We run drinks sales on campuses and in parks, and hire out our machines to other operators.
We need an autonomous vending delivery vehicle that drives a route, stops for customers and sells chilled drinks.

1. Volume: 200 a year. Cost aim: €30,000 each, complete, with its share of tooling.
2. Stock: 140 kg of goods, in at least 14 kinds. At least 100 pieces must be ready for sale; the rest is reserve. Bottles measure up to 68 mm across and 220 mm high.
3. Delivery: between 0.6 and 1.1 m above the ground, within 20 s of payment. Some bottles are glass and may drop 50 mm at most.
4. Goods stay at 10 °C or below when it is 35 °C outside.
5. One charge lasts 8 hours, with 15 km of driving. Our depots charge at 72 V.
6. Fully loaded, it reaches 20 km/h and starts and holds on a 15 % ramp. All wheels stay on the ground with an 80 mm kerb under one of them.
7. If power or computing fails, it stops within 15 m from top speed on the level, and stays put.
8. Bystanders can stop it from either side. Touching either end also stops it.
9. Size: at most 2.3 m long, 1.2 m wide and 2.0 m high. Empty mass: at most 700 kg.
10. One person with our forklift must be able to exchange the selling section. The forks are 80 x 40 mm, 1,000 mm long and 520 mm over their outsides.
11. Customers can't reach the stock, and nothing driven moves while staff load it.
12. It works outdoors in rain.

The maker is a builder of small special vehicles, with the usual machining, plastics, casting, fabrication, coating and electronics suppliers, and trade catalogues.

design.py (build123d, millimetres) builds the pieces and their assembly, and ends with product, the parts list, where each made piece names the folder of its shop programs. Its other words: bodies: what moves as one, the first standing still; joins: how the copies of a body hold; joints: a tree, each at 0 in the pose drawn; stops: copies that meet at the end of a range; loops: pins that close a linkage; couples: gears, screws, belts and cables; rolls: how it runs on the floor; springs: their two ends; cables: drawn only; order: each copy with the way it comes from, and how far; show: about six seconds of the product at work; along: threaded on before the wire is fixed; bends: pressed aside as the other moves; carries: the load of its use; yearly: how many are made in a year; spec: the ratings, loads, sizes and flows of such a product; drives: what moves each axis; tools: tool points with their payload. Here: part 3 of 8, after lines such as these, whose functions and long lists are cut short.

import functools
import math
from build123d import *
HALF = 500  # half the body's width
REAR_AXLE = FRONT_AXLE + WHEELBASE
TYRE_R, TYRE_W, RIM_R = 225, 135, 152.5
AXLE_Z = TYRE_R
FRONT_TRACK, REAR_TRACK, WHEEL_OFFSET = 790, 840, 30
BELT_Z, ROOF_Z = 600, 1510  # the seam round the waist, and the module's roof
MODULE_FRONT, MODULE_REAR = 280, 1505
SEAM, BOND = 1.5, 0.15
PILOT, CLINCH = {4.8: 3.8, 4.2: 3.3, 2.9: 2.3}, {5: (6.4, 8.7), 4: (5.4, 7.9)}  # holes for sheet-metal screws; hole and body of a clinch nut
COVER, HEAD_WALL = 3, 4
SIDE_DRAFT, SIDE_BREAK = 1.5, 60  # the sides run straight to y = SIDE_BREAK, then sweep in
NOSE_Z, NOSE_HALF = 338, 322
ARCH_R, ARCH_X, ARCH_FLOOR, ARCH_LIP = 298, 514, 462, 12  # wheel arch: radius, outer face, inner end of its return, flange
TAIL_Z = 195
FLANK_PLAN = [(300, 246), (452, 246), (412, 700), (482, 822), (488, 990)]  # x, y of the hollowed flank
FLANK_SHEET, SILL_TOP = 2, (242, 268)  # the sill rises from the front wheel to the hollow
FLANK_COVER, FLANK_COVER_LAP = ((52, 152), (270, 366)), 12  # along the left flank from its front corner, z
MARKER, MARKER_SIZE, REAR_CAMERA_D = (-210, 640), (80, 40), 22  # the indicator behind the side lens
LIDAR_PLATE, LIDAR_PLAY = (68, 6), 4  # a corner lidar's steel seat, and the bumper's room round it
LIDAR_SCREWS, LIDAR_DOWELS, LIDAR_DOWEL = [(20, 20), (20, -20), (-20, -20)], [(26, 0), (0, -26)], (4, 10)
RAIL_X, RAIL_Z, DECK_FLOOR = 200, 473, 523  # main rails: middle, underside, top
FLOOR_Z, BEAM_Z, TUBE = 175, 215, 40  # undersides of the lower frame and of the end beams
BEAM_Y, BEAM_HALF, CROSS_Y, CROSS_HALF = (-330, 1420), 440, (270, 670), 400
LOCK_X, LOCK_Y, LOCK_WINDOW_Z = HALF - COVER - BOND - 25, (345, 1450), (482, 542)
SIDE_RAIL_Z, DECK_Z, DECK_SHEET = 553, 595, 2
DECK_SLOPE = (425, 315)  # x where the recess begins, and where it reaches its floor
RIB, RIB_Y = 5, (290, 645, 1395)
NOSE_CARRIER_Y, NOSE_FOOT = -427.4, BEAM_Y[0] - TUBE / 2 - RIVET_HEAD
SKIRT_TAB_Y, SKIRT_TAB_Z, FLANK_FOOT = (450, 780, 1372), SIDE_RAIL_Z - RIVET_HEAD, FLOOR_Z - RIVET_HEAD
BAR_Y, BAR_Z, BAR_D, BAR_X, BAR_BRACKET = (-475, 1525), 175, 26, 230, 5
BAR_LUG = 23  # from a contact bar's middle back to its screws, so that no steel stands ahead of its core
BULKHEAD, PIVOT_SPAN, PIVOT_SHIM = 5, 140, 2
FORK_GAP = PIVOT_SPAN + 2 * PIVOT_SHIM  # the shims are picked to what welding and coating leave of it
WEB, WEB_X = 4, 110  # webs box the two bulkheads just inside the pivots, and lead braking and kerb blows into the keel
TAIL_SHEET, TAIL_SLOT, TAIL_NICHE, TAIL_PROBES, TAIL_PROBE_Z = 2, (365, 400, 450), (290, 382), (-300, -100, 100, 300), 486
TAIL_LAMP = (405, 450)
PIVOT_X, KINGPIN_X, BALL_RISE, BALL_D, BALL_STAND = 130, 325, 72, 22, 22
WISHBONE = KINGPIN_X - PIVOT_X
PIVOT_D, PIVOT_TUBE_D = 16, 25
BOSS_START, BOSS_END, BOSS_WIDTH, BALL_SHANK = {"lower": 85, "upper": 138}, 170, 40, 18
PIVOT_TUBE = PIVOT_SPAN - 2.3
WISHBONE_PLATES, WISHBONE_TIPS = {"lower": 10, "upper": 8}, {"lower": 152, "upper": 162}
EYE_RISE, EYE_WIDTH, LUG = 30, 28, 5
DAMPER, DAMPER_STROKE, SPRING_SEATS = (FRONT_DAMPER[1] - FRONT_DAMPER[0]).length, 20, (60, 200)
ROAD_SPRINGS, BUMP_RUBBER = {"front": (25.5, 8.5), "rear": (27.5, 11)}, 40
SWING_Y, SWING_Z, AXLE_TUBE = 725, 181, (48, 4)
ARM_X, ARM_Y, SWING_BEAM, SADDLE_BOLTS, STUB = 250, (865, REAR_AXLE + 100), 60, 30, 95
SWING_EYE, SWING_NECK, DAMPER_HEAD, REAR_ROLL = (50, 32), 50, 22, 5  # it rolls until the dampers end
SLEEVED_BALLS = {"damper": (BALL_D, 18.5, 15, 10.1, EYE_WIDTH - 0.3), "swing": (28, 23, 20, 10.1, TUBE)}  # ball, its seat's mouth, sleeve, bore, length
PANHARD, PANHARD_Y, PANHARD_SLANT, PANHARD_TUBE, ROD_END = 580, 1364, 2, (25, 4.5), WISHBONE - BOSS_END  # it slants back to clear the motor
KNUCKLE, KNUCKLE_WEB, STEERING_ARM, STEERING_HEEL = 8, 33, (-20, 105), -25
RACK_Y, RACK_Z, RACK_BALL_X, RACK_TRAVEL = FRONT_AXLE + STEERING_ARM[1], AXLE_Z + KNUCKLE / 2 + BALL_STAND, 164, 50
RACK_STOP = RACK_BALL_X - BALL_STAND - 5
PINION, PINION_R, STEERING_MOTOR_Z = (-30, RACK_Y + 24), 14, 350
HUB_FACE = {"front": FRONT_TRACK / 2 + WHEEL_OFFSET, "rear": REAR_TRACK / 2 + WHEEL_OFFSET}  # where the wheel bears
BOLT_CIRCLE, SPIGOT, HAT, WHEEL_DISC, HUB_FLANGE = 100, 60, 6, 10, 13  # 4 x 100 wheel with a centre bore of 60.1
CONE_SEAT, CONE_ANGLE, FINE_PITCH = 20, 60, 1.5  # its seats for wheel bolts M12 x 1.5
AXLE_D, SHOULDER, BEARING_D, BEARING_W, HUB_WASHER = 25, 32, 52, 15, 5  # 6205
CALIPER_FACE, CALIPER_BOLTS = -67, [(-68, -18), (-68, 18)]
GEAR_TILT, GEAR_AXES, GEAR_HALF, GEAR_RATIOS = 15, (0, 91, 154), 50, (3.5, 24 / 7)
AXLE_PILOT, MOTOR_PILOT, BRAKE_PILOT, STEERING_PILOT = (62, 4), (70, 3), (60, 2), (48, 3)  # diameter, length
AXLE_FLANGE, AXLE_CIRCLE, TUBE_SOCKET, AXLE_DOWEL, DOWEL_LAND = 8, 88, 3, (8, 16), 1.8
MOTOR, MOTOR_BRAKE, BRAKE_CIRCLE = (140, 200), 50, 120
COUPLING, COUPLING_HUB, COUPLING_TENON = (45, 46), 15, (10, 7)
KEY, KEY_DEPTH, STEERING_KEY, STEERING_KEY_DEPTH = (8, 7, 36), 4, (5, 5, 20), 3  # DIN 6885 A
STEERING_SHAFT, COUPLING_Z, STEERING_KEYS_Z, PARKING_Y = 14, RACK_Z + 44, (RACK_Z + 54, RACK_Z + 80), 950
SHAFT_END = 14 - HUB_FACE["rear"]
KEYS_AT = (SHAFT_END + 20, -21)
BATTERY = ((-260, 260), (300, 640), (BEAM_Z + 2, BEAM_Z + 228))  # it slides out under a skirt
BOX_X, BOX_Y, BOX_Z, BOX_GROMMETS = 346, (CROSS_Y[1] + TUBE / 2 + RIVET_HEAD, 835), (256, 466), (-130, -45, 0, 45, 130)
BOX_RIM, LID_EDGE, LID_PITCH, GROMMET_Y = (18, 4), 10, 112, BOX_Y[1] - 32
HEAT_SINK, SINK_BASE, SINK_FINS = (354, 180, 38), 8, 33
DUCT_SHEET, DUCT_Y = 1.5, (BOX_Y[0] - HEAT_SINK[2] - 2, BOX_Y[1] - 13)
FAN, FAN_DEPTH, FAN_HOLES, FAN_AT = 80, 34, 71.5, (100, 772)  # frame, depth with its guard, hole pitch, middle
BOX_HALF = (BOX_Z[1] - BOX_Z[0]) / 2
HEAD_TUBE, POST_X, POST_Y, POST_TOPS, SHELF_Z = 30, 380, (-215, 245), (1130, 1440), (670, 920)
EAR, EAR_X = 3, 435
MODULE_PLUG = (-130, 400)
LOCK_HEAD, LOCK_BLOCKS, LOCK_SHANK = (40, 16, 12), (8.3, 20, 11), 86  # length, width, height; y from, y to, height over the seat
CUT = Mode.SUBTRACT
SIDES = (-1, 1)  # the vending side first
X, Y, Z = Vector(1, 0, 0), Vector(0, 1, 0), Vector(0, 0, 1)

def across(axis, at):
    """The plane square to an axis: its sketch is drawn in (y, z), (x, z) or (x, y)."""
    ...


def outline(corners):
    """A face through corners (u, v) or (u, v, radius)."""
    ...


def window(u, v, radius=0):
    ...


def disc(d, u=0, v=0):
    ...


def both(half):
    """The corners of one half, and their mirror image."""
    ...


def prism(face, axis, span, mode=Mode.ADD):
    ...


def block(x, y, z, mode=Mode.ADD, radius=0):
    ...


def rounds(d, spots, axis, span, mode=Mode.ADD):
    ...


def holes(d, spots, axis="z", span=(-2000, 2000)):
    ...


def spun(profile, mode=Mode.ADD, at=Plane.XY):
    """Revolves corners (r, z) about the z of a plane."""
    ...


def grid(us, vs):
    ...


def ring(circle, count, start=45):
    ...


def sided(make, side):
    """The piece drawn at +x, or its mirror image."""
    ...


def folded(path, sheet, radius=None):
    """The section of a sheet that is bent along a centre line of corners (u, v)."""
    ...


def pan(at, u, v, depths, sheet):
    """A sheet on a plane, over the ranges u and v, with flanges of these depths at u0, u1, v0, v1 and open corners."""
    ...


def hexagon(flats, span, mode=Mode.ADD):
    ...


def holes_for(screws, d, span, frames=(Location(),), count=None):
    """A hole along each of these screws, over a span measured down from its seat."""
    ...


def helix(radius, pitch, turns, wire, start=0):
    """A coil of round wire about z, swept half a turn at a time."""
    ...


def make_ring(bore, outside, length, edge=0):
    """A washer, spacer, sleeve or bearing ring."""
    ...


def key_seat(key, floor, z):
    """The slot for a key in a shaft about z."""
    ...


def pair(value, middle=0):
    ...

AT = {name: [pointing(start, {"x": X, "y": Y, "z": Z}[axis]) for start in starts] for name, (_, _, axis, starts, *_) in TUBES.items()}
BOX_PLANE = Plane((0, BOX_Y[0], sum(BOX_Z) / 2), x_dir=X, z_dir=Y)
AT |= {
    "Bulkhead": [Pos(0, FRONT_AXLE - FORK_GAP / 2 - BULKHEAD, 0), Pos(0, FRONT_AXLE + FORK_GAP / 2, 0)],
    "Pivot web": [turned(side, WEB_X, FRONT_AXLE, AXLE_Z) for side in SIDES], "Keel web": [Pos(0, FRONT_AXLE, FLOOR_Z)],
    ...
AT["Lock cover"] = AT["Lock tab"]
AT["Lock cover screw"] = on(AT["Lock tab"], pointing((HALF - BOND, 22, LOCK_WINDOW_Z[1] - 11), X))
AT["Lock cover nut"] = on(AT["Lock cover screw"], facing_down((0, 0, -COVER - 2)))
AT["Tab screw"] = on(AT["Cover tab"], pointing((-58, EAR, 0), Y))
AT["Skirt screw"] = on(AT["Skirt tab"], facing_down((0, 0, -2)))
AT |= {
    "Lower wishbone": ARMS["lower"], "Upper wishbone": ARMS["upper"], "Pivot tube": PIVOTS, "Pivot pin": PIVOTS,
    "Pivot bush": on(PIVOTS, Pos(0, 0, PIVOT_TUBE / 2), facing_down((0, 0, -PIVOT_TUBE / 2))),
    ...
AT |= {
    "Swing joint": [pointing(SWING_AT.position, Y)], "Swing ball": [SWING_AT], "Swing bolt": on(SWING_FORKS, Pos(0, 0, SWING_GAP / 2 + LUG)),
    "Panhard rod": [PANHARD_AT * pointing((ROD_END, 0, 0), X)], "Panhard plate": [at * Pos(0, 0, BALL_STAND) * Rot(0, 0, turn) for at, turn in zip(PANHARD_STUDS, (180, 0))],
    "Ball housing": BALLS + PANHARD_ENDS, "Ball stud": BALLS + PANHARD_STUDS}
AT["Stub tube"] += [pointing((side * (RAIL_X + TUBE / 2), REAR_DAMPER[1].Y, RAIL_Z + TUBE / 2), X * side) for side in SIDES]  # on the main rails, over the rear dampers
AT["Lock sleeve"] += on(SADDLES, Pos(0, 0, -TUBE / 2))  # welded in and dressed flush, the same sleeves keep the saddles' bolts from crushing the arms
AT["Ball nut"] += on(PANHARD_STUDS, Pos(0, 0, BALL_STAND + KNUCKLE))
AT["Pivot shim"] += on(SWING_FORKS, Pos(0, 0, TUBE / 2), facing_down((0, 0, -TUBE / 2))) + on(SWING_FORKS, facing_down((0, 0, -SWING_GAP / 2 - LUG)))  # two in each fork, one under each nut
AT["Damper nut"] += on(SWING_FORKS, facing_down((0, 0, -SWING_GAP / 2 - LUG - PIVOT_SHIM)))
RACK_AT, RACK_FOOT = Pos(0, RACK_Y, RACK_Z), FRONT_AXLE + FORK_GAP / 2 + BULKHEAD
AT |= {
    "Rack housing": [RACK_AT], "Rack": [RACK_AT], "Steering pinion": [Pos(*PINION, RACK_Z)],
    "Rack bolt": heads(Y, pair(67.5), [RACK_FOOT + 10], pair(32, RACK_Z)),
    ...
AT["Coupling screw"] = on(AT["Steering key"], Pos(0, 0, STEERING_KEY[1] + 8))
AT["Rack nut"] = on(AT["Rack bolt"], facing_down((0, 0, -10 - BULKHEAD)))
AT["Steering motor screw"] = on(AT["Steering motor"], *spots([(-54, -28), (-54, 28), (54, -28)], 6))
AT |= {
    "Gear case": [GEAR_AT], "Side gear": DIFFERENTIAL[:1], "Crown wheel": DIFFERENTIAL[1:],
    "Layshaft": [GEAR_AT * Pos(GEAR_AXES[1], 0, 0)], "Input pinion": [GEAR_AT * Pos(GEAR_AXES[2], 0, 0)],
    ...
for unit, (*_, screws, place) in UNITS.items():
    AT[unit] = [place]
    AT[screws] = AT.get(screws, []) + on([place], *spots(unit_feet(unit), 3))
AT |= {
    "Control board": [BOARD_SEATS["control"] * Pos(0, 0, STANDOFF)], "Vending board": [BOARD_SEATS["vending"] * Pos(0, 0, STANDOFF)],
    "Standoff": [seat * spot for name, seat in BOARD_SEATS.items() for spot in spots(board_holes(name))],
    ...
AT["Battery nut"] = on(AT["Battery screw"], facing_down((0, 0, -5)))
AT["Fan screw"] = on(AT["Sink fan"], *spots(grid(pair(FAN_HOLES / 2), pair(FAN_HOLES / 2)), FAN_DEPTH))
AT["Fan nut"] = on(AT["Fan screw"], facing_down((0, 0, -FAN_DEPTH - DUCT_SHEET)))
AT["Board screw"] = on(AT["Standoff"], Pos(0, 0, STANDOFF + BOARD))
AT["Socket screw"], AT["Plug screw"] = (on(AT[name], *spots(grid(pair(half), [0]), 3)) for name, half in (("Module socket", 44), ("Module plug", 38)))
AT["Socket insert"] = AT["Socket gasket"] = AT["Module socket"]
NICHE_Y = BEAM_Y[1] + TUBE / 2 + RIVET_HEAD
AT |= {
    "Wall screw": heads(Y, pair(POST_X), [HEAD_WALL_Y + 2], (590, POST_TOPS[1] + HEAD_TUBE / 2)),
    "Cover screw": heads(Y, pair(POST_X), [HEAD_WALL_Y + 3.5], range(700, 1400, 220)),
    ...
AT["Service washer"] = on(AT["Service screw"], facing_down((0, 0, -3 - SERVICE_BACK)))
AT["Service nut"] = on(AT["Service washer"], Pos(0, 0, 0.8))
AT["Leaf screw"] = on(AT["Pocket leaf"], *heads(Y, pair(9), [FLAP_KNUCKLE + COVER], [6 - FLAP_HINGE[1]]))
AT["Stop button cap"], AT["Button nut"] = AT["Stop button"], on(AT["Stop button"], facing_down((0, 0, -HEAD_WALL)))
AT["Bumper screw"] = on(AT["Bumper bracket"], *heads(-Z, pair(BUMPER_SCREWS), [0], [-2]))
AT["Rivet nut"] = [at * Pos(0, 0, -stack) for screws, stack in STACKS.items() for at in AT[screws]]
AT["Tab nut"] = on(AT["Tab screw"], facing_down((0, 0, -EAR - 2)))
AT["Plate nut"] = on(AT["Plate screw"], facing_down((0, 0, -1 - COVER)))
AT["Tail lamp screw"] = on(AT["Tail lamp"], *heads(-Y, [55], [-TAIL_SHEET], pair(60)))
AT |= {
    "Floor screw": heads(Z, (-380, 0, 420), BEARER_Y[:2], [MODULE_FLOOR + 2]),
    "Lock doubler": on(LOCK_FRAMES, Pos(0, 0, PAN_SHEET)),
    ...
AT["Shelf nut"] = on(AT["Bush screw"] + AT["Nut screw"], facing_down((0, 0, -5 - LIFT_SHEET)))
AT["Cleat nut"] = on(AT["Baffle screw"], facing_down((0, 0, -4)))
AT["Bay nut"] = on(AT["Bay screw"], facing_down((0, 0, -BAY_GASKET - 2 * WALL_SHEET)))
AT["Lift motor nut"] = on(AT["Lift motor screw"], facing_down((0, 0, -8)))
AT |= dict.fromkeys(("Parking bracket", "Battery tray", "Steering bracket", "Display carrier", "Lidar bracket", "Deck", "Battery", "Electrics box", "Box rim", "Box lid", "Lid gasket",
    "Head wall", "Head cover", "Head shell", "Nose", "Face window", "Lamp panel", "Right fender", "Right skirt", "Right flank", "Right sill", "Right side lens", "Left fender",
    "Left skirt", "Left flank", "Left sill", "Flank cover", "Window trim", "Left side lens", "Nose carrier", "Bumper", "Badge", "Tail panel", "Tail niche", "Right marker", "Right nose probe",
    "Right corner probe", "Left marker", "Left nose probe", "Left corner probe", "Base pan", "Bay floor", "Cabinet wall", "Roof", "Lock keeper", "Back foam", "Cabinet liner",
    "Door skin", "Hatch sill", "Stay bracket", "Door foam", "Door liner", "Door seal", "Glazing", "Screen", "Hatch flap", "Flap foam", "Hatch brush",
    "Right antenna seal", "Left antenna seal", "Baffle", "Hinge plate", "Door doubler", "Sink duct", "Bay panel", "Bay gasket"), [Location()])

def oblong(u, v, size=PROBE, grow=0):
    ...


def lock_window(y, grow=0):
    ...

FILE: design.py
def make_bulkhead():
    low, lower, upper = AXLE_Z - BALL_RISE - 18, AXLE_Z - BALL_RISE, AXLE_Z + BALL_RISE
    with BuildPart() as plate:
        prism(outline(both([(0, BEAM_Z + 0.2), (30.2, BEAM_Z + 0.2), (30.2, FLOOR_Z - 10), (90, low, 20), (PIVOT_X + 20, low, 15), (PIVOT_X + 20, 330, 40), (RAIL_X + 32, 415, 30), (RAIL_X + 32, RAIL_Z)])), "y", (0, BULKHEAD))
        prism(window((-95, 95), (432, 460), 13), "y", (0, BULKHEAD), CUT)  # cable way
        holes(10.5, grid((-PIVOT_X, PIVOT_X), (lower, upper)), "y")
        holes(32, [(s * RAIL_X, RAIL_Z - EYE_RISE) for s in SIDES], "y")  # reaches the damper's bolt
        holes_for("Rack bolt", 8.5, (9, 16), AT["Bulkhead"][1:])
        holes_for("Brake unit screw", 5, (3, 9), AT["Bulkhead"][:1])
    return plate.part


def make_pivot_web():
    """Stands between the bulkheads, from below the lower pivot to above the upper one."""
    with BuildPart() as web:
        prism(window(pair(FORK_GAP / 2), (-BALL_RISE - 16, BALL_RISE + 35), 2), "x", (-WEB, 0))
    return web.part

def make_keel_web():
    """Ties both pivot webs and both bulkheads to the keel's underside."""
    with BuildPart() as web:
        block(pair(WEB_X - WEB), pair(FORK_GAP / 2), (-WEB, 0), radius=2)
        holes(24, grid(pair(68), [0]))  # drains
    return web.part


def make_deck_rib():
    """A cantilever to each side rail, deepest where it leaves the main rail."""
    top = DECK_Z - DECK_SHEET
    with BuildPart() as rib:
        prism(outline(both([(DECK_SLOPE[1] + 18, DECK_FLOOR, 50), (DECK_SLOPE[0] + 2, top - 1), (LOCK_X - 25.2, top - 1), (LOCK_X - 25.2, SIDE_RAIL_Z), (LOCK_X + 15, SIDE_RAIL_Z),
                            (LOCK_X + 15, 542, 5), (405, 517, 12), (395, 470, 20), (250, 432, 30)])), "y", (0, RIB))
        for side in SIDES:
            prism(window((side * RAIL_X - 20.2, side * RAIL_X + 20.2), (RAIL_Z, DECK_FLOOR + 5)), "y", (0, RIB), CUT)
            prism(window(sorted((side * 15, side * 165)), (468, 508), 15), "y", (0, RIB), CUT)
    return rib.part


def make_deck():
    top, floor = DECK_Z - DECK_SHEET / 2, DECK_FLOOR + DECK_SHEET / 2
    with BuildPart() as deck:
        prism(folded(both([(HALF - COVER - 0.5, top), (DECK_SLOPE[0], top), (DECK_SLOPE[1], floor)]), DECK_SHEET), "y", (MODULE_FRONT + 3, MODULE_REAR - 3))
        holes_for("Deck screw", 5.5, (0, 3))
        holes_for("Deck bolt", 8.2, (0, 3))  # with room for what welding does to the rails
        holes_for("Seat screw", 8.5, (5, 9))
        holes(13, grid((-LOCK_X, LOCK_X), LOCK_Y))
        holes(30, [MODULE_PLUG])
        holes_for("Socket screw", PILOT[4.2], (3, 7))
    return deck.part


def make_lug(rise=EYE_RISE, bore=10.3, foot=20, crown=14):
    """One cheek of a fork: it stands on z = 0 and carries a bolt along y."""
    with BuildPart() as lug:
        with BuildSketch(across("y", 0)):
            add(outline(both([(foot, 0), (foot, 6), (crown, rise)])))
            add(disc(2 * crown, 0, rise))
            add(disc(bore, 0, rise), mode=CUT)
        extrude(amount=LUG / 2, both=True)
    return lug.part


def make_swing_lug():
    reach, rise = SWING_Y - CROSS_Y[1] - TUBE / 2, SWING_Z - FLOOR_Z
    with BuildPart() as lug:
        prism(outline([(0, 0), (reach - 10, rise - 20, 8), (reach + 20, rise - 20, 18), (reach + 20, rise + 20, 18), (0, TUBE)]), "x", (-LUG / 2, LUG / 2))
        holes(11, [(reach, rise)], "x")  # the bolt is tightened with the vehicle on its wheels
    return lug.part


def make_lidar_plate():
    wide, thick = LIDAR_PLATE
    with BuildPart() as plate:
        block(pair(wide / 2), pair(wide / 2), (0, thick), radius=10)
        holes(6.6, LIDAR_SCREWS)
        holes(LIDAR_DOWEL[0], LIDAR_DOWELS)
    return plate.part


def make_bar_bracket(reach):
    """From under an end beam out to the back of a contact bar."""
    top, low = BEAM_Z - BAR_BRACKET / 2, BAR_Z - BAR_D / 2 - BAR_BRACKET / 2
    with BuildPart() as bracket:
        prism(folded([(-TUBE / 2, top), (35, top), (35, low), (reach - BAR_D / 2, low)], BAR_BRACKET, 8), "x", (-30, 30))
        holes(6.6, grid(pair(13), [reach - BAR_LUG]))
    return bracket.part


def make_nose_carrier():
    with BuildPart() as carrier:
        prism(folded([(NOSE_CARRIER_Y + 1, NOSE_Z + 3), (NOSE_CARRIER_Y + 1, 365), (NOSE_FOOT - 4.5, 365)], 2), "x", (-385, 385))
        prism(folded([(NOSE_FOOT - 15, 365), (NOSE_FOOT - 1, 365), (NOSE_FOOT - 1, NOSE_Z - 28)], 2), "x", pair(RAIL_X + 25))
        holes_for("Nose screw", 5.5, (0, 2))
        for x in (-300, -100, 100, 300):
            prism(window((x - 60, x + 60), (-400, -372), 12), "z", (360, 370), CUT)
    return carrier.part


def make_cover_tab():
    """Its long leg is bonded inside a cover; its short leg is screwed to an ear."""
    with BuildPart() as tab:
        prism(folded([(-72, -1), (-1, -1), (-1 - 157 * math.tan(math.radians(SIDE_DRAFT)), -158)], 2), "z", (-18, 18))
        holes_for("Tab nut", CLINCH[5][0], (0, 2), AT["Cover tab"][:1], 1)
    return tab.part


def make_cover_ear():
    with BuildPart() as ear:
        prism(window((POST_X - 12 - EAR_X, 18), pair(18), 4), "y", (-EAR, 0))
        prism(window(pair(6), pair(3.25), 3.2), "y", (-EAR, 0), CUT)  # the cover's gaps are set in this slot
    return ear.part


def make_skirt_tab():
    with BuildPart() as tab:
        prism(folded([(-14, -1), (24, -1), (24, -32)], 2), "y", pair(18))
        holes(6.5, [(0, 0)])
    return tab.part


def make_parking_bracket():
    with BuildPart() as plate:
        block(pair(RAIL_X + 15), pair(40, PARKING_Y), (RAIL_Z - 5, RAIL_Z), radius=5)
        holes_for("Brake unit screw", 5, (3, 9))
    return plate.part


def make_battery_tray():
    with BuildPart() as tray:
        pan(Plane.XY.offset(BEAM_Z), (BATTERY[0][0] - 30, BATTERY[0][1] + 30), (BATTERY[1][0] - 5, BATTERY[1][1] + 5), (0, 0, 30, 30), 2)
        holes_for("Battery screw", 6.6, (3, 7))
    return tray.part


def make_electrics_box():
    """Its back is left bare where controller, converters and heat sink lie on it with thermal paste."""
    with BuildPart() as box:
        pan(BOX_PLANE, (-BOX_X, BOX_X), (-BOX_HALF, BOX_HALF), (BOX_Y[1] - BOX_Y[0],) * 4, 2)
        holes_for("Box screw", 5.5, (0, 3))
        holes_for("Box unit screw", PILOT[4.8], (2, 6))
        holes_for("Power unit screw", 5.5, (2, 6))
        holes_for("Standoff", 4.2, (-3, 1), count=6)
        holes(34, grid(BOX_GROMMETS, [GROMMET_Y]), "z", (BOX_Z[1] - 3, BOX_Z[1] + 1))
    return box.part


def box_mouth(inset, radius=0):
    return window(pair(BOX_X - inset), (BOX_Z[0] + inset, BOX_Z[1] - inset), radius)


def make_box_rim():
    """Welded into the box's mouth: the gasket's seat."""
    wide, thick = BOX_RIM
    span = (BOX_Y[1] - thick, BOX_Y[1])
    with BuildPart() as rim:
        prism(box_mouth(2.1, 1), "y", span)
        prism(box_mouth(2 + wide, 2), "y", span, CUT)
        holes_for("Lid screw", 5, (3, 8))
    return rim.part


def make_heat_sink():
    """Two fans draw 140 m3/h down between its fins, at 4.5 m/s: 250 W warm it by about 30 K, standing or on the move."""
    wide, high, deep = HEAT_SINK
    pitch = (wide - 2) / (SINK_FINS - 1)
    with BuildPart() as sink:
        block(pair(wide / 2), pair(high / 2), (-deep, 0))
        with Locations((0, 0, -(deep + SINK_BASE) / 2)), GridLocations(pitch, 0, SINK_FINS - 1, 1):
            Box(pitch - 2, high, deep - SINK_BASE, mode=CUT)
        holes_for("Power unit screw", 5, (5, 12.5), AT["Heat sink"])
    return sink.part


def make_sink_duct():
    """Its tall wall closes the fins' channels and shields the pack; under the box it leads their air to the fans, which blow it at the road."""
    low, tall = BOX_Z[0] - 0.5 - BEAM_Z, (sum(BOX_Z) + HEAT_SINK[1]) / 2 - BEAM_Z
    with BuildPart() as duct:
        pan(Plane.XY.offset(BEAM_Z), pair(RAIL_X - TUBE / 2 - 0.5), DUCT_Y, (low, low, tall, low), DUCT_SHEET)
        holes(FAN - 4, grid(pair(FAN_AT[0]), FAN_AT[1:]))
        holes_for("Fan nut", CLINCH[4][0], (0, DUCT_SHEET))
    return duct.part


def make_sink_fan():
    # its blades are left out
    guard = (FAN_DEPTH - 2, FAN_DEPTH)
    with BuildPart() as fan:
        block(pair(FAN / 2), pair(FAN / 2), (0, FAN_DEPTH), radius=4)
        holes(FAN - 4, [(0, 0)])
        rounds(34, [(0, 0)], "z", (2, FAN_DEPTH))
        for r in (23, 30):
            spun([(r, guard[0]), (r + 1.5, guard[0]), (r + 1.5, guard[1]), (r, guard[1])])
        for x, y in ((FAN / 2 - 1, 1), (1, FAN / 2 - 1)):
            block(pair(x), pair(y), guard)
        holes(4.5, grid(pair(FAN_HOLES / 2), pair(FAN_HOLES / 2)))
    return fan.part


def make_box_lid():
    with BuildPart() as lid:
        pan(Plane((0, BOX_Y[1] + 3.5, sum(BOX_Z) / 2), x_dir=X, z_dir=-Y), pair(BOX_X + 2), pair(BOX_HALF + 2), (14,) * 4, 1.5)
        holes_for("Lid screw", 5.5, (0, 2))
    return lid.part


def make_lid_gasket():
    """Drawn free: the lid squeezes it from 3 to 2."""
    span = (BOX_Y[1] - 1, BOX_Y[1] + 2)
    with BuildPart() as gasket:
        prism(box_mouth(1, 2), "y", span)
        prism(box_mouth(2 + BOX_RIM[0], 2), "y", span, CUT)
        holes_for("Lid screw", 5.5, (1, 5))
    return gasket.part


def flank_path(out):
    """The hollowed flank's centre line in plan, moved outward."""
    points = [Vector(*p) for p in FLANK_PLAN]
    ways = [(b - a).normalized() for a, b in zip(points, points[1:])]
    return [tuple(p - Z.cross(a + b) * (out / (1 + a.dot(b))))[:2] for p, a, b in zip(points, [ways[0], *ways], [*ways, ways[-1]])]


def flank_frame(k):
    """The outer face of one facet: x along it, y up."""
    a, b = (Vector(*p) for p in flank_path(FLANK_SHEET / 2)[k:k + 2])
    return Plane(a, x_dir=b - a, z_dir=(b - a).cross(Z))


@functools.cache
def make_flank(side):
    with BuildPart() as flank:
        prism(folded(FLANK_PLAN, FLANK_SHEET, 8), "z", (FLOOR_Z + 3, 538))
        long, rear = flank_frame(1), flank_frame(3)
        block((250, 600), (200, 300), (470, 600), CUT)
        extrude(long * outline([(20, 470), (440, 512), (440, 600), (20, 600)]), amount=20, both=True, mode=CUT)
        block((250, 600), (680, 850), (512, 600), CUT)
        extrude(rear * disc(2 * ARCH_R + 14, REAR_AXLE - rear.origin.Y, AXLE_Z), amount=20, both=True, mode=CUT)
        foot = Plane(long.origin + long.x_dir * 20, x_dir=long.z_dir, z_dir=-long.x_dir)
        extrude(foot * folded([(-1, FLOOR_Z + 10), (-1, FLANK_FOOT - 1), (-80, FLANK_FOOT - 1)], FLANK_SHEET), amount=422, dir=long.x_dir)
        holes_for("Flank screw", 5.5, (0, 3))
        if side > 0:
            extrude(long * flank_cover_outline(-FLANK_COVER_LAP), amount=-FLANK_SHEET, mode=CUT)
    return sided(flank.part, side)


def flank_cover_outline(grow=0):
    return window(*((low - grow, high + grow) for low, high in FLANK_COVER), 16 + grow)


def make_flank_cover():
    """Blanks the port in the left flank."""
    with BuildPart() as cover:
        extrude(flank_frame(1).offset(BOND) * flank_cover_outline(), amount=FLANK_SHEET)
    return cover.part


@functools.cache
def make_sill(side):
    if side < 0:
        return sided(make_sill(1), side)
    path = flank_path(FLANK_SHEET / 2 + BOND + 0.75)
    with BuildPart() as sill:
        prism(folded([(path[1][0] - 45, path[0][1]), *path[1:4], (path[3][0] + 0.6, path[3][1] + 16)], 1.5, 8), "z", (FLOOR_Z - 3, SILL_TOP[1]))
        block((250, 600), (200, FLANK_PLAN[1][1] + 15), (SILL_TOP[0], 600), CUT)
        extrude(flank_frame(1) * outline([(10, SILL_TOP[0]), (20, SILL_TOP[0]), (440, SILL_TOP[1]), (440, 600), (10, 600)]), amount=20, both=True, mode=CUT)
    return sill.part


def make_tail_panel():
    half = HALF - COVER - BOND
    with BuildPart() as panel:
        prism(folded([(-half + 1, MODULE_REAR - 24), (-half + 1, MODULE_REAR - 1), (half - 1, MODULE_REAR - 1), (half - 1, MODULE_REAR - 24)], TAIL_SHEET), "z", (TAIL_Z, SIDE_RAIL_Z - 5))
        prism(window((-half + 5, half - 5), (SIDE_RAIL_Z - 10, BELT_Z - 3)), "y", (MODULE_REAR - TAIL_SHEET, MODULE_REAR))
        wall = (MODULE_REAR - TAIL_SHEET, MODULE_REAR)
        prism(outline(both([(DECK_SLOPE[1], DECK_FLOOR + DECK_SHEET, 6), (DECK_SLOPE[0] + 8, BELT_Z)])), "y", wall, CUT)
        prism(window((-TAIL_SLOT[0], TAIL_SLOT[0]), TAIL_SLOT[1:], 5), "y", wall, CUT)
        prism(window((-TAIL_NICHE[0], TAIL_NICHE[0]), (TAIL_Z - 10, TAIL_NICHE[1]), 5), "y", wall, CUT)
        for x in TAIL_PROBES:
            prism(oblong(x, TAIL_PROBE_Z, grow=0.2), "y", wall, CUT)
        holes(REAR_CAMERA_D + 0.4, [(0, TAIL_PROBE_Z)], "y", wall)
        holes(10, [(s * (TAIL_LAMP[0] + 40), TAIL_LAMP[1]) for s in SIDES], "y", wall)
        holes_for("Tail lamp screw", 4.5, (0, 2))
    return panel.part


def make_tail_niche():
    back, brim = NICHE_Y + 1, MODULE_REAR - TAIL_SHEET - BOND - 1
    with BuildPart() as niche:
        prism(folded([(-400, brim), (-372, brim), (-372, back), (372, back), (372, brim), (400, brim)], 2), "z", (BEAM_Z + 2, TAIL_SLOT[2] + 10))
        holes_for("Niche screw", 5.5, (0, 2))
        holes_for("Radar screw", 5.5, (0, 2))
        holes(12, [(0, sum(TAIL_SLOT[1:]) / 2)], "y")
    return niche.part


def make_lock_tab():
    with BuildPart() as tab:
        prism(folded([(LOCK_X + 4, SIDE_RAIL_Z - 1), (LOCK_X + 24, SIDE_RAIL_Z - 1), (LOCK_X + 24, LOCK_WINDOW_Z[1] - 20)], 2), "y", (14, 30))
        holes_for("Lock cover screw", CLINCH[4][0], (2, 6), AT["Lock tab"][:1], 1)
    return tab.part


def make_lock_cover():
    with BuildPart() as cover:
        prism(lock_window(0), "x", (HALF - COVER - BOND, HALF - BOND))
        holes_for("Lock cover screw", 4.5, (0, 3), AT["Lock cover"][:1], 1)
    return cover.part


def make_lock_seat():
    """The head drops between its two stop blocks, or rests on top of them."""
    with BuildPart() as seat:
        block((-22, 22), (-36, 36), (-6, 0))
        for side in SIDES:
            block((-8.5, 8.5), (side * LOCK_BLOCKS[0], side * LOCK_BLOCKS[1]), (0, LOCK_BLOCKS[2]))
        holes(12.5, [(0, 0)])
        for y in (-28, 28):
            spun([(0, -7), (2.75, -7), (2.75, -2.85), (5.6, 0), (0, 0)], CUT, Plane((0, y, 0)))
    return seat.part


def make_lock_screw():
    length, wide, high = LOCK_HEAD
    with BuildPart() as screw:
        spun([(0, high), (length / 2 - 6, high), (length / 2, high - 6), (length / 2, 0), (6, 0), (6, -LOCK_SHANK + 1.5), (4.5, -LOCK_SHANK), (4.5, -LOCK_SHANK - 10), (0, -LOCK_SHANK - 10)])
        for side in SIDES:
            block((-30, 30), (side * wide / 2, side * 30), (0, high), CUT)
            block((-10, 10), (side * 3.5, side * 10), (-LOCK_SHANK - 10, -LOCK_SHANK - 2), CUT)  # flats for a 7 mm spanner
    return screw.part


# ---------------------------------------------------------------- suspension and steering
def make_pivot_tube(spare=0):
    """spare: what is left in its bore until it is welded."""
    half, r = PIVOT_TUBE / 2, PIVOT_D / 2 + 1
    with BuildPart() as tube:
        spun([(r + 0.6, -half), (PIVOT_TUBE_D / 2, -half), (PIVOT_TUBE_D / 2, half), (r + 0.6, half), (r - spare, half - 0.6 - spare), (r - spare, 0.6 + spare - half)])
    return tube.part


def make_pivot_pin():
    with BuildPart() as pin:
        rounds(PIVOT_D - 0.05, [(0, 0)], "z", (-PIVOT_SPAN / 2, PIVOT_SPAN / 2))
        chamfer(pin.edges().filter_by(GeomType.CIRCLE), 0.5)
        for end in SIDES:
            holes(10, [(0, 0)], "z", (end * PIVOT_SPAN / 2, end * (PIVOT_SPAN / 2 - 23)))
    return pin.part


def make_wishbone(which):
    with BuildPart() as plate:
        knee = (112, 46, 40) if which == "lower" else (112, 56, 40)
        prism(outline([(x, y, r) for y, x, r in both([(64, -12, 6), (64, 25, 40), (knee[1], knee[0], knee[2]), (BOSS_WIDTH / 2 + 6, WISHBONE_TIPS[which], 8)])]), "z", (PIVOT_TUBE_D / 2, PIVOT_TUBE_D / 2 + WISHBONE_PLATES[which]))
        if which == "upper":
            prism(window((42, 130), (-38, 38), 30), "z", (0, 40), CUT)  # the spring passes through
    return plate.part


def make_joint_boss(which):
    """A flat bar under the wishbone's plate, with a fillet weld all round."""
    length = BOSS_END - BOSS_START[which]
    with BuildPart() as boss:
        block(pair(BOSS_WIDTH / 2), pair(PIVOT_TUBE_D / 2), (0, length))
        holes(BALL_SHANK, [(0, 0)], "z", (length - 34 if which == "lower" else 0, length))
    return boss.part


def socket(at):
    """The housing of a ball joint round its ball, open toward the plane's z."""
    outer, inner, mouth = 17, BALL_D / 2 + 0.05, 4.5
    add(at.location * (Solid.make_sphere(outer) & Solid.make_box(40, 40, 20 + mouth, Plane((-20, -20, -20)))))
    add(at.location * Solid.make_sphere(inner), mode=CUT)
    add(Solid.make_cylinder(inner - 1, 30, at), mode=CUT)


def make_ball_housing():
    seat = BOSS_END - WISHBONE
    with BuildPart() as housing:
        rounds(BALL_SHANK, [(0, 0)], "x", (seat - 32, seat))
        prism(outline(ring(28, 6, 0)), "x", (seat, -13))  # lock nut
        socket(Plane.XY)
    return housing.part


def make_ball_stud():
    with BuildPart() as stud:
        Sphere(BALL_D / 2)
        rounds(10, [(0, 0)], "z", (5, BALL_STAND - 7))
        hexagon(17, (BALL_STAND - 7, BALL_STAND))
        rounds(12, [(0, 0)], "z", (BALL_STAND, BALL_STAND + 24))
    return stud.part


TIE_ROD = KINGPIN_X + STEERING_ARM[0] - RACK_BALL_X


def make_tie_rod():
    with BuildPart() as rod:
        rounds(14, [(0, 0)], "x", (12, TIE_ROD - 12))
        prism(outline(ring(22, 6, 0)), "x", (TIE_ROD - 60, TIE_ROD - 45))
        socket(Plane((0, 0, 0), z_dir=-X))
        socket(Plane((TIE_ROD, 0, 0), z_dir=-Z))
    return rod.part


def make_knuckle():
    ear, web = BALL_RISE - BALL_STAND - KNUCKLE / 2, KNUCKLE_WEB - KNUCKLE / 2
    with BuildPart() as knuckle:
        prism(folded([(-22, ear), (web, ear), (web, -ear), (-22, -ear)], KNUCKLE, 15), "y", (-35, 35))
        prism(outline([(-22, -20, 18), (4, -35), (50, -35), (50, 35), (4, 35), (-22, 20, 18)]), "z", (-60, 60), Mode.INTERSECT)
        prism(outline([(y, z, *r) for z, y, *r in both([(26, 0), (26, -44), (30, -56), (30, -82, 10)])]), "x", (KNUCKLE_WEB - KNUCKLE, KNUCKLE_WEB))  # carries the caliper
        holes(12.5, [(0, 0)])
        holes(AXLE_D + 0.2, [(0, 0)], "x")
        holes(8.5, CALIPER_BOLTS, "x")
    return knuckle.part


def make_steering_arm():
    """Welded above and below, from its heel to the rear edge of the knuckle's web."""
    (x, y), web = STEERING_ARM, KNUCKLE_WEB - KNUCKLE
    with BuildPart() as arm:
        prism(outline([(web, STEERING_HEEL), (web, 60, 40), (x + 17, y + 16, 14), (x - 17, y + 16, 14), (x - 17, 50, 40), (5, STEERING_HEEL, 10)]), "z", (-KNUCKLE / 2, KNUCKLE / 2))
        holes(12.5, [STEERING_ARM])
    return arm.part


def nut_end():
    """The end of an axle that takes the hub's nut: relief and M16."""
    return [(AXLE_D / 2 - 0.8, -0.5), (6.4, -0.5), (6.4, 3), (8, 3), (8, 23.5), (6.5, 25), (0, 25)]


def make_stub_axle():
    r, web = AXLE_D / 2, CALIPER_FACE
    with BuildPart() as stub:
        spun([(0, web - KNUCKLE), (r, web - KNUCKLE), (r, web), (SHOULDER / 2, web), (SHOULDER / 2, web + 6), (r, web + 6), (r, -1.3), *nut_end()])
    return stub.part


def hub_flange():
    return [(62, -HAT - HUB_FLANGE), (62, -HAT), (SPIGOT / 2, -HAT), (SPIGOT / 2, 15), (SPIGOT / 2 - 1, 16)]


def make_front_hub():
    r, back = BEARING_D / 2 - 0.01, CALIPER_FACE + 7  # N7
    with BuildPart() as hub:
        spun([(r + 0.5, back), (32, back), (32, -HAT - HUB_FLANGE), *hub_flange(), (r + 0.5, 16), (r, 15.5), (r, -BEARING_W), (23, -BEARING_W),
              (23, back + BEARING_W - 1), (r, back + BEARING_W - 1), (r, back + 0.5)])
        holes(12, ring(BOLT_CIRCLE, 4))
    return hub.part


def keyway(span):
    block((0, AXLE_D / 2 + 3.3), (-KEY[0] / 2 - 0.02, KEY[0] / 2 + 0.02), span, CUT)


def make_rear_hub():
    r = AXLE_D / 2 + 0.01
    with BuildPart() as hub:
        spun([(r + 0.5, -41), (25, -41), (25, -HAT - HUB_FLANGE), *hub_flange(), (22, 16), (22, 0), (r, 0), (r, -40.5)])
        holes(12, ring(BOLT_CIRCLE, 4))
        keyway((-42, 1))
    return hub.part


def make_half_shaft():
    r = AXLE_D / 2
    with BuildPart() as shaft:
        spun([(0, SHAFT_END), (r - 1, SHAFT_END), (r - 0.01, SHAFT_END + 1), (r - 0.01, SHAFT_END + 44), (SHOULDER / 2, SHAFT_END + 44), (SHOULDER / 2, -65), (r, -65), (r, -1.3), *nut_end()])
        for z in KEYS_AT:
            key_seat(KEY, r - KEY_DEPTH, z)
    return shaft.part


def make_bearing_housing(spare=0):
    """spare: what is left in the bearing's seat until it is welded."""
    r, tube = BEARING_D / 2, AXLE_TUBE[0] / 2 + 0.1
    with BuildPart() as housing:
        spun([(20, TUBE_SOCKET - 90), (tube, TUBE_SOCKET - 90), (tube, -90), (38, -90), (38, -50), (r + 0.5, -50), (r - spare, -50.5 - spare), (r - spare, -50 - BEARING_W), (20, -50 - BEARING_W)])
        holes(5, ring(64, 4), "z", (-61, -50))
    return housing.part


def make_retainer():
    with BuildPart() as plate:
        rounds(76, [(0, 0)], "z", (0, 3))
        holes(44, [(0, 0)])
        holes(5.5, ring(64, 4))
    return plate.part


def make_caliper_plate():
    with BuildPart() as plate:
        with BuildSketch():
            Circle(50)
            add(window((-82, 0), (-30, 30), 10))
            Circle(38.2, mode=CUT)
        extrude(amount=KNUCKLE)
        holes(8.5, CALIPER_BOLTS)
    return plate.part


def make_axle_tube():
    return make_ring(AXLE_TUBE[0] - 2 * AXLE_TUBE[1], AXLE_TUBE[0], HUB_FACE["rear"] - 90 - GEAR_HALF - AXLE_FLANGE + 2 * TUBE_SOCKET)


def make_axle_flange(spare=0):
    """Its pilot centres the axle half in the gear case, and a dowel lines the two arms up. spare: what is left on face and pilot until it is welded."""
    (pilot, length), tube = AXLE_PILOT, AXLE_TUBE[0] / 2 + 0.1
    r, floor = pilot / 2 - 0.02 + spare, AXLE_FLANGE - TUBE_SOCKET
    with BuildPart() as flange:
        spun([(20, -length), (r, -length), (r, -spare), (56, -spare), (56, AXLE_FLANGE), (tube, AXLE_FLANGE), (tube, floor), (20, floor)])
        holes(8.5, ring(AXLE_CIRCLE, 4))
        holes(AXLE_DOWEL[0], [(AXLE_CIRCLE / 2, 0)])
    return flange.part


def make_axle_dowel():
    """A diamond pin: its shank is pressed into the flange, and its nose is relieved along the line to the pilot."""
    d, length = AXLE_DOWEL
    r, nose = d / 2, length - AXLE_FLANGE
    with BuildPart() as pin:
        spun([(0, 0), (r - 0.8, 0), (r - 0.02, 0.8), (r - 0.02, nose), (r + 0.01, nose), (r + 0.01, length - 0.8), (r - 0.8, length), (0, length)])
        for side in SIDES:
            prism(outline([(side * x, y) for y, x in both([(0, r - 1), (r, DOWEL_LAND / 2), (r, d)])]), "z", (0, nose), CUT)
    return pin.part


def make_axle_saddle():
    with BuildPart() as saddle:
        prism(outline(both([(SADDLE_BOLTS + 24, SWING_Z - AXLE_Z - TUBE / 2, 8), (36, 36, 32)])), "z", (0, LUG))
        holes(AXLE_TUBE[0] + 0.4, [(0, 0)])
        holes(11, grid(pair(SADDLE_BOLTS), [SWING_Z - AXLE_Z]))
    return saddle.part


@functools.cache
def make_sleeved_ball(which):
    """The inner part of a spherical joint: a bolt along z clamps its sleeve."""
    d, _, sleeve, bore, length = SLEEVED_BALLS[which]
    with BuildPart() as ball:
        Sphere(d / 2)
        rounds(sleeve, [(0, 0)], "z", pair(length / 2))
        holes(bore, [(0, 0)])
    return ball.part


def ball_seat(which, at):
    """Lets that ball tilt by 9 degrees from the plane's z. Its seals are left out"""
    d, mouth, _, _, length = SLEEVED_BALLS[which]
    rim, flare = math.sqrt(d ** 2 - mouth ** 2) / 2, mouth / 2 + length / 12
    add(at.location * Solid.make_sphere(d / 2 + 0.05), mode=CUT)
    spun([(0, -length / 2), (flare, -length / 2), (mouth / 2, 1 - rim), (mouth / 2, rim - 1), (flare, length / 2), (0, length / 2)], CUT, at)

def make_swing_joint():
    """Its forged foot, along z, is welded to a stub tube; the sealed ball goes in after coating."""
    d, wide = SWING_EYE
    with BuildPart() as eye:
        rounds(d, [(0, 0)], "x", pair(wide / 2))
        block(pair(wide / 2), pair(TUBE / 2), (0, SWING_NECK - 12))
        prism(window(pair(TUBE / 2), pair(TUBE / 2), 3), "z", (SWING_NECK - 12, SWING_NECK))
        ball_seat("swing", Plane.YZ)
    return eye.part


def make_panhard_plate():
    """One lies on the swing frame, the other under the rear end beam; each takes a ball stud as a knuckle does."""
    with BuildPart() as plate:
        prism(outline(both([(TUBE / 2, -18, 16), (TUBE / 2, 52, 3)])), "z", (0, KNUCKLE))
        holes(12.5, [(0, 0)])
    return plate.part


def make_panhard_rod():
    """Its ball joints, screwed in or out, set the axle square to the frame."""
    (d, wall), length = PANHARD_TUBE, PANHARD - 2 * ROD_END
    with BuildPart() as rod:
        rounds(d, [(0, 0)], "z", (0, length))
        holes(d - 2 * wall, [(0, 0)])
        for span in ((0, 34), (length - 34, length)):
            holes(BALL_SHANK, [(0, 0)], "z", span)
    return rod.part


def damper_eye(z):
    rounds(30, [(0, z)], "y", pair(DAMPER_HEAD / 2))
    ball_seat("damper", Plane((0, 0, z), x_dir=X, z_dir=Y))


PISTON = (88, 98)


def make_damper_body():
    with BuildPart() as body:
        spun([(0, 12), (10, 12), (10, 26), (19, 32), (19, SPRING_SEATS[0] - 5), (33, SPRING_SEATS[0] - 5), (33, SPRING_SEATS[0]), (19, SPRING_SEATS[0]), (19, 150), (6.05, 150),
              (6.05, PISTON[1] + DAMPER_STROKE), (15, PISTON[1] + DAMPER_STROKE), (15, PISTON[0] - DAMPER_STROKE), (0, PISTON[0] - DAMPER_STROKE)])
        damper_eye(0)
    return body.part


def make_damper_rod():
    top = SPRING_SEATS[1]
    with BuildPart() as rod:
        spun([(0, PISTON[0]), (14.95, PISTON[0]), (14.95, PISTON[1]), (6, PISTON[1]), (6, top), (33, top), (33, top + 5), (9, top + 8), (9, DAMPER - 11), (0, DAMPER - 11)])
        damper_eye(DAMPER)
    return rod.part


def make_bump_rubber():
    """The damper's body meets it half way through the bump stroke."""
    top = SPRING_SEATS[1]
    with BuildPart() as rubber:
        spun([(6, top - BUMP_RUBBER), (14, top - BUMP_RUBBER), (20, top - 15), (20, top), (6, top)])
    return rubber.part


def make_road_spring(end):
    (radius, wire), (low, top) = ROAD_SPRINGS[end], SPRING_SEATS
    with BuildPart() as spring:
        helix(radius, (top - low) / 7.5, 7.5, wire, low)
        block((-40, 40), (-40, 40), SPRING_SEATS, Mode.INTERSECT)  # ground ends
    return spring.part


def make_rack_housing():
    """About the middle of the rack."""
    x, y = PINION[0], PINION[1] - RACK_Y
    foot = RACK_FOOT - RACK_Y
    with BuildPart() as housing:
        rounds(40, [(0, 0)], "x", (-RACK_STOP + RACK_TRAVEL, RACK_STOP - RACK_TRAVEL))
        rounds(44, [(x, y)], "z", (-34, 34))
        for side in SIDES:
            block((side * 55, side * 80), (foot, foot + 10), (-44, 44))
            block((side * 55, side * 80), (foot, 0), (-14, 14))
        holes(22.1, [(0, 0)], "x")
        holes(27, [(x, y)], "z", (-15.1, 15.1))
        holes(14.05, [(x, y)])
        holes_for("Rack bolt", 8.5, (0, 10), AT["Rack housing"])
    return housing.part


def make_rack():
    end = RACK_BALL_X - BALL_STAND
    with BuildPart() as rack:
        rounds(22, [(0, 0)], "x", (-end, end))
        for side in SIDES:
            rounds(28, [(0, 0)], "x", (side * end, side * RACK_STOP))
            holes(12, [(0, 0)], "x", (side * end, side * (end - 27)))
    return rack.part


def make_steering_pinion():
    with BuildPart() as pinion:
        spun([(0, -34), (7, -34), (7, -15), (12.6, -15), (12.6, 15), (7, 15), (7, 66), (0, 66)])
        key_seat(STEERING_KEY, STEERING_SHAFT / 2 - STEERING_KEY_DEPTH, STEERING_KEYS_Z[0] - RACK_Z)
    return pinion.part


def make_coupling():
    """One hub of the Oldham coupling between steering motor and pinion."""
    wide, high = COUPLING_TENON
    with BuildPart() as hub:
        rounds(COUPLING[0], [(0, 0)], "z", (0, COUPLING_HUB + high))
        for side in SIDES:
            prism(Rot(0, 0, 45) * window(pair(30), sorted((side * wide / 2, side * 30))), "z", (COUPLING_HUB, COUPLING[1]), CUT)
        holes(STEERING_SHAFT + 0.02, [(0, 0)])
        block((0, STEERING_SHAFT / 2 + 2.3), pair(STEERING_KEY[0] / 2 + 0.02), (0, COUPLING[1]), CUT)
        holes_for("Coupling screw", 6, (-8, 17), AT["Coupling"][:1], 1)
    return hub.part


def make_coupling_slider():
    (wide, high), low, top = COUPLING_TENON, COUPLING_HUB, COUPLING[1] - COUPLING_HUB
    with BuildPart() as slider:
        rounds(COUPLING[0], [(0, 0)], "z", (low, top))
        holes(22, [(0, 0)])
        for turn, span in ((45, (low, low + high + 0.2)), (-45, (top - high - 0.2, top))):
            prism(Rot(0, 0, turn) * window(pair(30), pair(wide / 2 + 0.02)), "z", span, CUT)
    return slider.part


def make_steering_bracket():
    with BuildPart() as bracket:
        prism(folded([(RACK_FOOT + 3, STEERING_MOTOR_Z - 45), (RACK_FOOT + 3, STEERING_MOTOR_Z - 3), (PINION[1] + 45, STEERING_MOTOR_Z - 3)], 6), "x", (PINION[0] - 66, PINION[0] + 66))
        holes(STEERING_PILOT[0], [PINION])
        holes_for("Steering motor screw", 6, (6, 13))
    return bracket.part


def make_steering_motor():
    with BuildPart() as motor:
        block((-64, 64), (-42, 42), (0, 6), radius=10)
        block((-42, 42), (-42, 42), (6, 62), radius=14)
        rounds(STEERING_PILOT[0] - 0.3, [(0, 0)], "z", (-STEERING_PILOT[1], 0))
        rounds(44, [(0, 0)], "z", (62, 76))  # absolute angle sensor
        rounds(50, [(28, 34)], "x", (30, 60))
        rounds(76, [(28, 40)], "x", (56, 190))
        rounds(16, [(28, 40)], "x", (190, 198))
        holes(14.05, [(0, 0)], "z", (-STEERING_PILOT[1], 10))
        holes(50, [(0, 0)], "z", (10, 30))
        holes_for("Steering motor screw", 6.6, (0, 6), AT["Steering motor"])
    return motor.part


def make_steering_output():
    with BuildPart() as output:
        spun([(0, -31), (7, -31), (7, 10.1), (24, 10.1), (24, 29.9), (0, 29.9)])
        key_seat(STEERING_KEY, STEERING_SHAFT / 2 - STEERING_KEY_DEPTH, STEERING_KEYS_Z[1] - STEERING_MOTOR_Z)
    return output.part


# ---------------------------------------------------------------- rear drive: z along the axle, x along the line of the three shafts
GEARS = {"crown": (70, (-9, 11)), "lay pinion": (20, (-9, 11)), "lay wheel": (48, (16, 34)), "input": (14, (16, 34))}


def gear_case_outline(inset):
    front, rear = inset - 82, GEAR_AXES[2] + 66 - inset
    return outline([(front, inset - 88, 70 - inset), (rear, inset - 64, 56 - inset), (rear, 64 - inset, 56 - inset), (front, 88 - inset, 70 - inset)])


def make_gear_case():
    with BuildPart() as case:
        prism(gear_case_outline(0), "z", (-GEAR_HALF, GEAR_HALF))
        prism(gear_case_outline(-5), "z", (-5, 5))  # flange of the two halves
        prism(gear_case_outline(5), "z", (-GEAR_HALF + 14, GEAR_HALF - 14), CUT)
        rounds(12, [(60, 25)], "y", (75, 98))  # breather
        holes(38.05, [(0, 0)])
        holes(20.05, [(GEAR_AXES[1], 0)], "z", (-GEAR_HALF + 4, GEAR_HALF - 4))
        holes(25.05, [(GEAR_AXES[2], 0)], "z", (-GEAR_HALF + 4, GEAR_HALF))
        for (d, length), x, side in ((AXLE_PILOT, 0, -1), (AXLE_PILOT, 0, 1), (MOTOR_PILOT, GEAR_AXES[2], 1)):
            holes(d, [(x, 0)], "z", (side * GEAR_HALF, side * (GEAR_HALF - length - 0.5)))
        holes_for("Axle dowel", AXLE_DOWEL[0], (-AXLE_DOWEL[1], 0), AT["Gear case"])
        holes_for("Axle bolt", 8, (8, 21), AT["Gear case"])
        holes_for("Motor bolt", 8, (8, 21), AT["Gear case"])
    return case.part


def make_side_gear(crown):
    with BuildPart() as gear:
        spun([(0, 0.1), (28, 0.1), (28, GEAR_HALF - 14.1), (19, GEAR_HALF - 14.1), (19, GEAR_HALF), (0, GEAR_HALF)])
        if crown:
            rounds(2 * GEARS["crown"][0], [(0, 0)], "z", (0.1, GEARS["crown"][1][1]))
        holes(AXLE_D + 0.02, [(0, 0)], "z", (13.5, GEAR_HALF))
        keyway((13.5, GEAR_HALF))
    return gear.part


def make_layshaft():
    with BuildPart() as shaft:
        rounds(20, [(0, 0)], "z", (-GEAR_HALF + 4.1, GEAR_HALF - 4.1))
        for r, span in (GEARS["lay pinion"], GEARS["lay wheel"]):
            rounds(2 * r, [(0, 0)], "z", span)
    return shaft.part


def make_input_pinion():
    with BuildPart() as pinion:
        rounds(25, [(0, 0)], "z", (-GEAR_HALF + 4.1, GEAR_HALF))
        rounds(2 * GEARS["input"][0], [(0, 0)], "z", (GEARS["input"][1][0], GEAR_HALF - 14.1))
        hexagon(16, (GEAR_HALF - 26, GEAR_HALF), CUT)  # spline
    return pinion.part


def make_motor_stator():
    d, length = MOTOR
    with BuildPart() as stator:
        block((-58, 58), (-58, 58), (0, 8), radius=14)
        spun([(0, 8), (38, 8), (38, 46), (d / 2, 54), (d / 2, length), (0, length)])
        rounds(MOTOR_PILOT[0] - 0.04, [(0, 0)], "z", (-MOTOR_PILOT[1], 0))
        holes(30, [(0, 0)], "z", (-MOTOR_PILOT[1], 1))
        for z in range(64, 180, 18):
            spun([(d / 2 - 6, z), (d, z), (d, z + 8), (d / 2 - 6, z + 8)], CUT)
        block((-30, 30), (55, d / 2 + 18), (74, 134), radius=5)  # terminal box
        rounds(BRAKE_PILOT[0] - 0.04, [(0, 0)], "z", (length, length + BRAKE_PILOT[1]))
        holes(20.05, [(0, 0)])
        holes_for("Motor brake bolt", 6, (MOTOR_BRAKE, MOTOR_BRAKE + 12), AT["Motor stator"])
        holes(81, [(0, 0)], "z", (59.9, 180.1))
        holes_for("Motor bolt", 8.5, (0, 8), AT["Motor stator"])
    return stator.part


def make_motor_rotor():
    with BuildPart() as rotor:
        spun([(0, 0), (10, 0), (10, 60), (40, 60), (40, 180), (10, 180), (10, MOTOR[1] + 6), (0, MOTOR[1] + 6)])
        hexagon(15.96, (-24, 0))  # spline
        hexagon(16.96, (MOTOR[1] + 6, MOTOR[1] + 20))  # the brake's disc slides on it
    return rotor.part


def make_motor_brake():
    """Its springs clamp the disc unless the coil is fed."""
    # coil, armature and springs are left out
    (pilot, length), r = BRAKE_PILOT, MOTOR[0] / 2
    with BuildPart() as brake:
        spun([(pilot / 2, 0), (r, 0), (r, MOTOR_BRAKE, 2), (0, MOTOR_BRAKE), (0, 24), (15, 24), (15, 18), (52, 18), (52, 8), (15, 8), (15, length + 0.5), (pilot / 2, length + 0.5)])
        holes_for("Motor brake bolt", 6.6, (0, MOTOR_BRAKE), AT["Motor brake"])
    return brake.part


def make_motor_brake_disc():
    with BuildPart() as lining:
        rounds(100, [(0, 0)], "z", (8.1, 17.9))
        hexagon(17, (0, 20), CUT)
    return lining.part


# ---------------------------------------------------------------- wheels and brakes: z points outward from the wheel's bearing face
def make_brake_disc():
    with BuildPart() as brake:
        spun([(SPIGOT / 2 + 0.05, 0), (70, 0), (70, -32), (105, -32), (105, -40), (64, -40), (64, -HAT), (SPIGOT / 2 + 0.05, -HAT)])
        holes(13, ring(BOLT_CIRCLE, 4))
    return brake.part


def make_caliper():
    with BuildPart() as caliper:
        prism(outline([(-56, -30, 8), (-56, 30, 8), (-98, 42, 10), (-122, 22, 20), (-122, -22, 20), (-98, -42, 10)]), "z", (CALIPER_FACE, -16))
        holes(214, [(0, 0)], "z", (-40.3, -31.7))
        holes(148, [(0, 0)], "z", (-42, 0))
        rounds(34, [(-100, 0)], "z", (CALIPER_FACE - 8, CALIPER_FACE))  # cylinder
        holes(8, CALIPER_BOLTS, "z", (CALIPER_FACE, CALIPER_FACE + 15))
    return caliper.part


WHEEL_BOLT_END = -WHEEL_DISC - HAT - HUB_FLANGE


def on_cone(d):
    """Where a wheel bolt's seat has this diameter, as (r, z) from its mouth."""
    return (d / 2, (d - CONE_SEAT) / 2 / math.tan(math.radians(CONE_ANGLE / 2)))


def make_rim():
    mid, half = -WHEEL_OFFSET, 52
    with BuildPart() as rim:
        spun([(RIM_R + 12, mid - half - 4), (RIM_R + 12, mid - half), (RIM_R, mid - half), (RIM_R, mid - 28), (141, mid - 18), (141, mid + 18), (RIM_R, mid + 28), (RIM_R, mid + half), (RIM_R + 12, mid + half),
              (RIM_R + 12, mid + half + 4), (RIM_R - 4, mid + half + 4), (RIM_R - 4, mid + 36), (120, 12), (84, 12), (72, WHEEL_DISC), (SPIGOT / 2 + 0.05, WHEEL_DISC), (SPIGOT / 2 + 0.05, 0), (74, 0), (86, 7),
              (119, 7), (RIM_R - 4, mid + 29), (137, mid + 19), (137, mid - 19), (RIM_R - 4, mid - 30), (RIM_R - 4, mid - half - 4)])
        for x, y in ring(BOLT_CIRCLE, 4):
            spun([(0, -WHEEL_DISC), (6.5, -WHEEL_DISC), on_cone(13), on_cone(CONE_SEAT), (0, 0)], CUT, Plane((x, y, WHEEL_DISC)))
    return rim.part


def make_wheel_bolt():
    with BuildPart() as bolt:
        spun([(0, WHEEL_BOLT_END), (5, WHEEL_BOLT_END), (6, WHEEL_BOLT_END + 1), on_cone(12), on_cone(22), (11, 2.5), (0, 2.5)])
        hexagon(17, (2.5, 10))
    return bolt.part


def make_tyre():
    mid, half, bead = -WHEEL_OFFSET, TYRE_W / 2, 52
    side = [(RIM_R, bead), (RIM_R + 13, bead), (RIM_R + 22, half - 1, 20), (TYRE_R - 24, half + 1, 40), (TYRE_R, half - 14, 18)]
    lining = [(RIM_R, bead - 10), (RIM_R + 18, bead - 8), (RIM_R + 28, half - 9), (TYRE_R - 26, half - 8), (TYRE_R - 14, half - 22)]
    with BuildPart() as tyre:
        spun([(r, mid + z, *round_) for r, z, *round_ in (*side, *((r, -z, *k) for r, z, *k in side[::-1]), *((r, -z) for r, z in lining), *lining[::-1])])
        for z in (-30, -10, 10, 30):
            spun([(TYRE_R - 5, mid + z - 2.5), (TYRE_R + 1, mid + z - 2.5), (TYRE_R + 1, mid + z + 2.5), (TYRE_R - 5, mid + z + 2.5)], CUT)
        with Locations((0, 0, mid - 51), (0, 0, mid + 51)), PolarLocations(TYRE_R, 36, 5):
            Box(10, 4, 34, mode=CUT)
    return tyre.part


SPOKES = 16
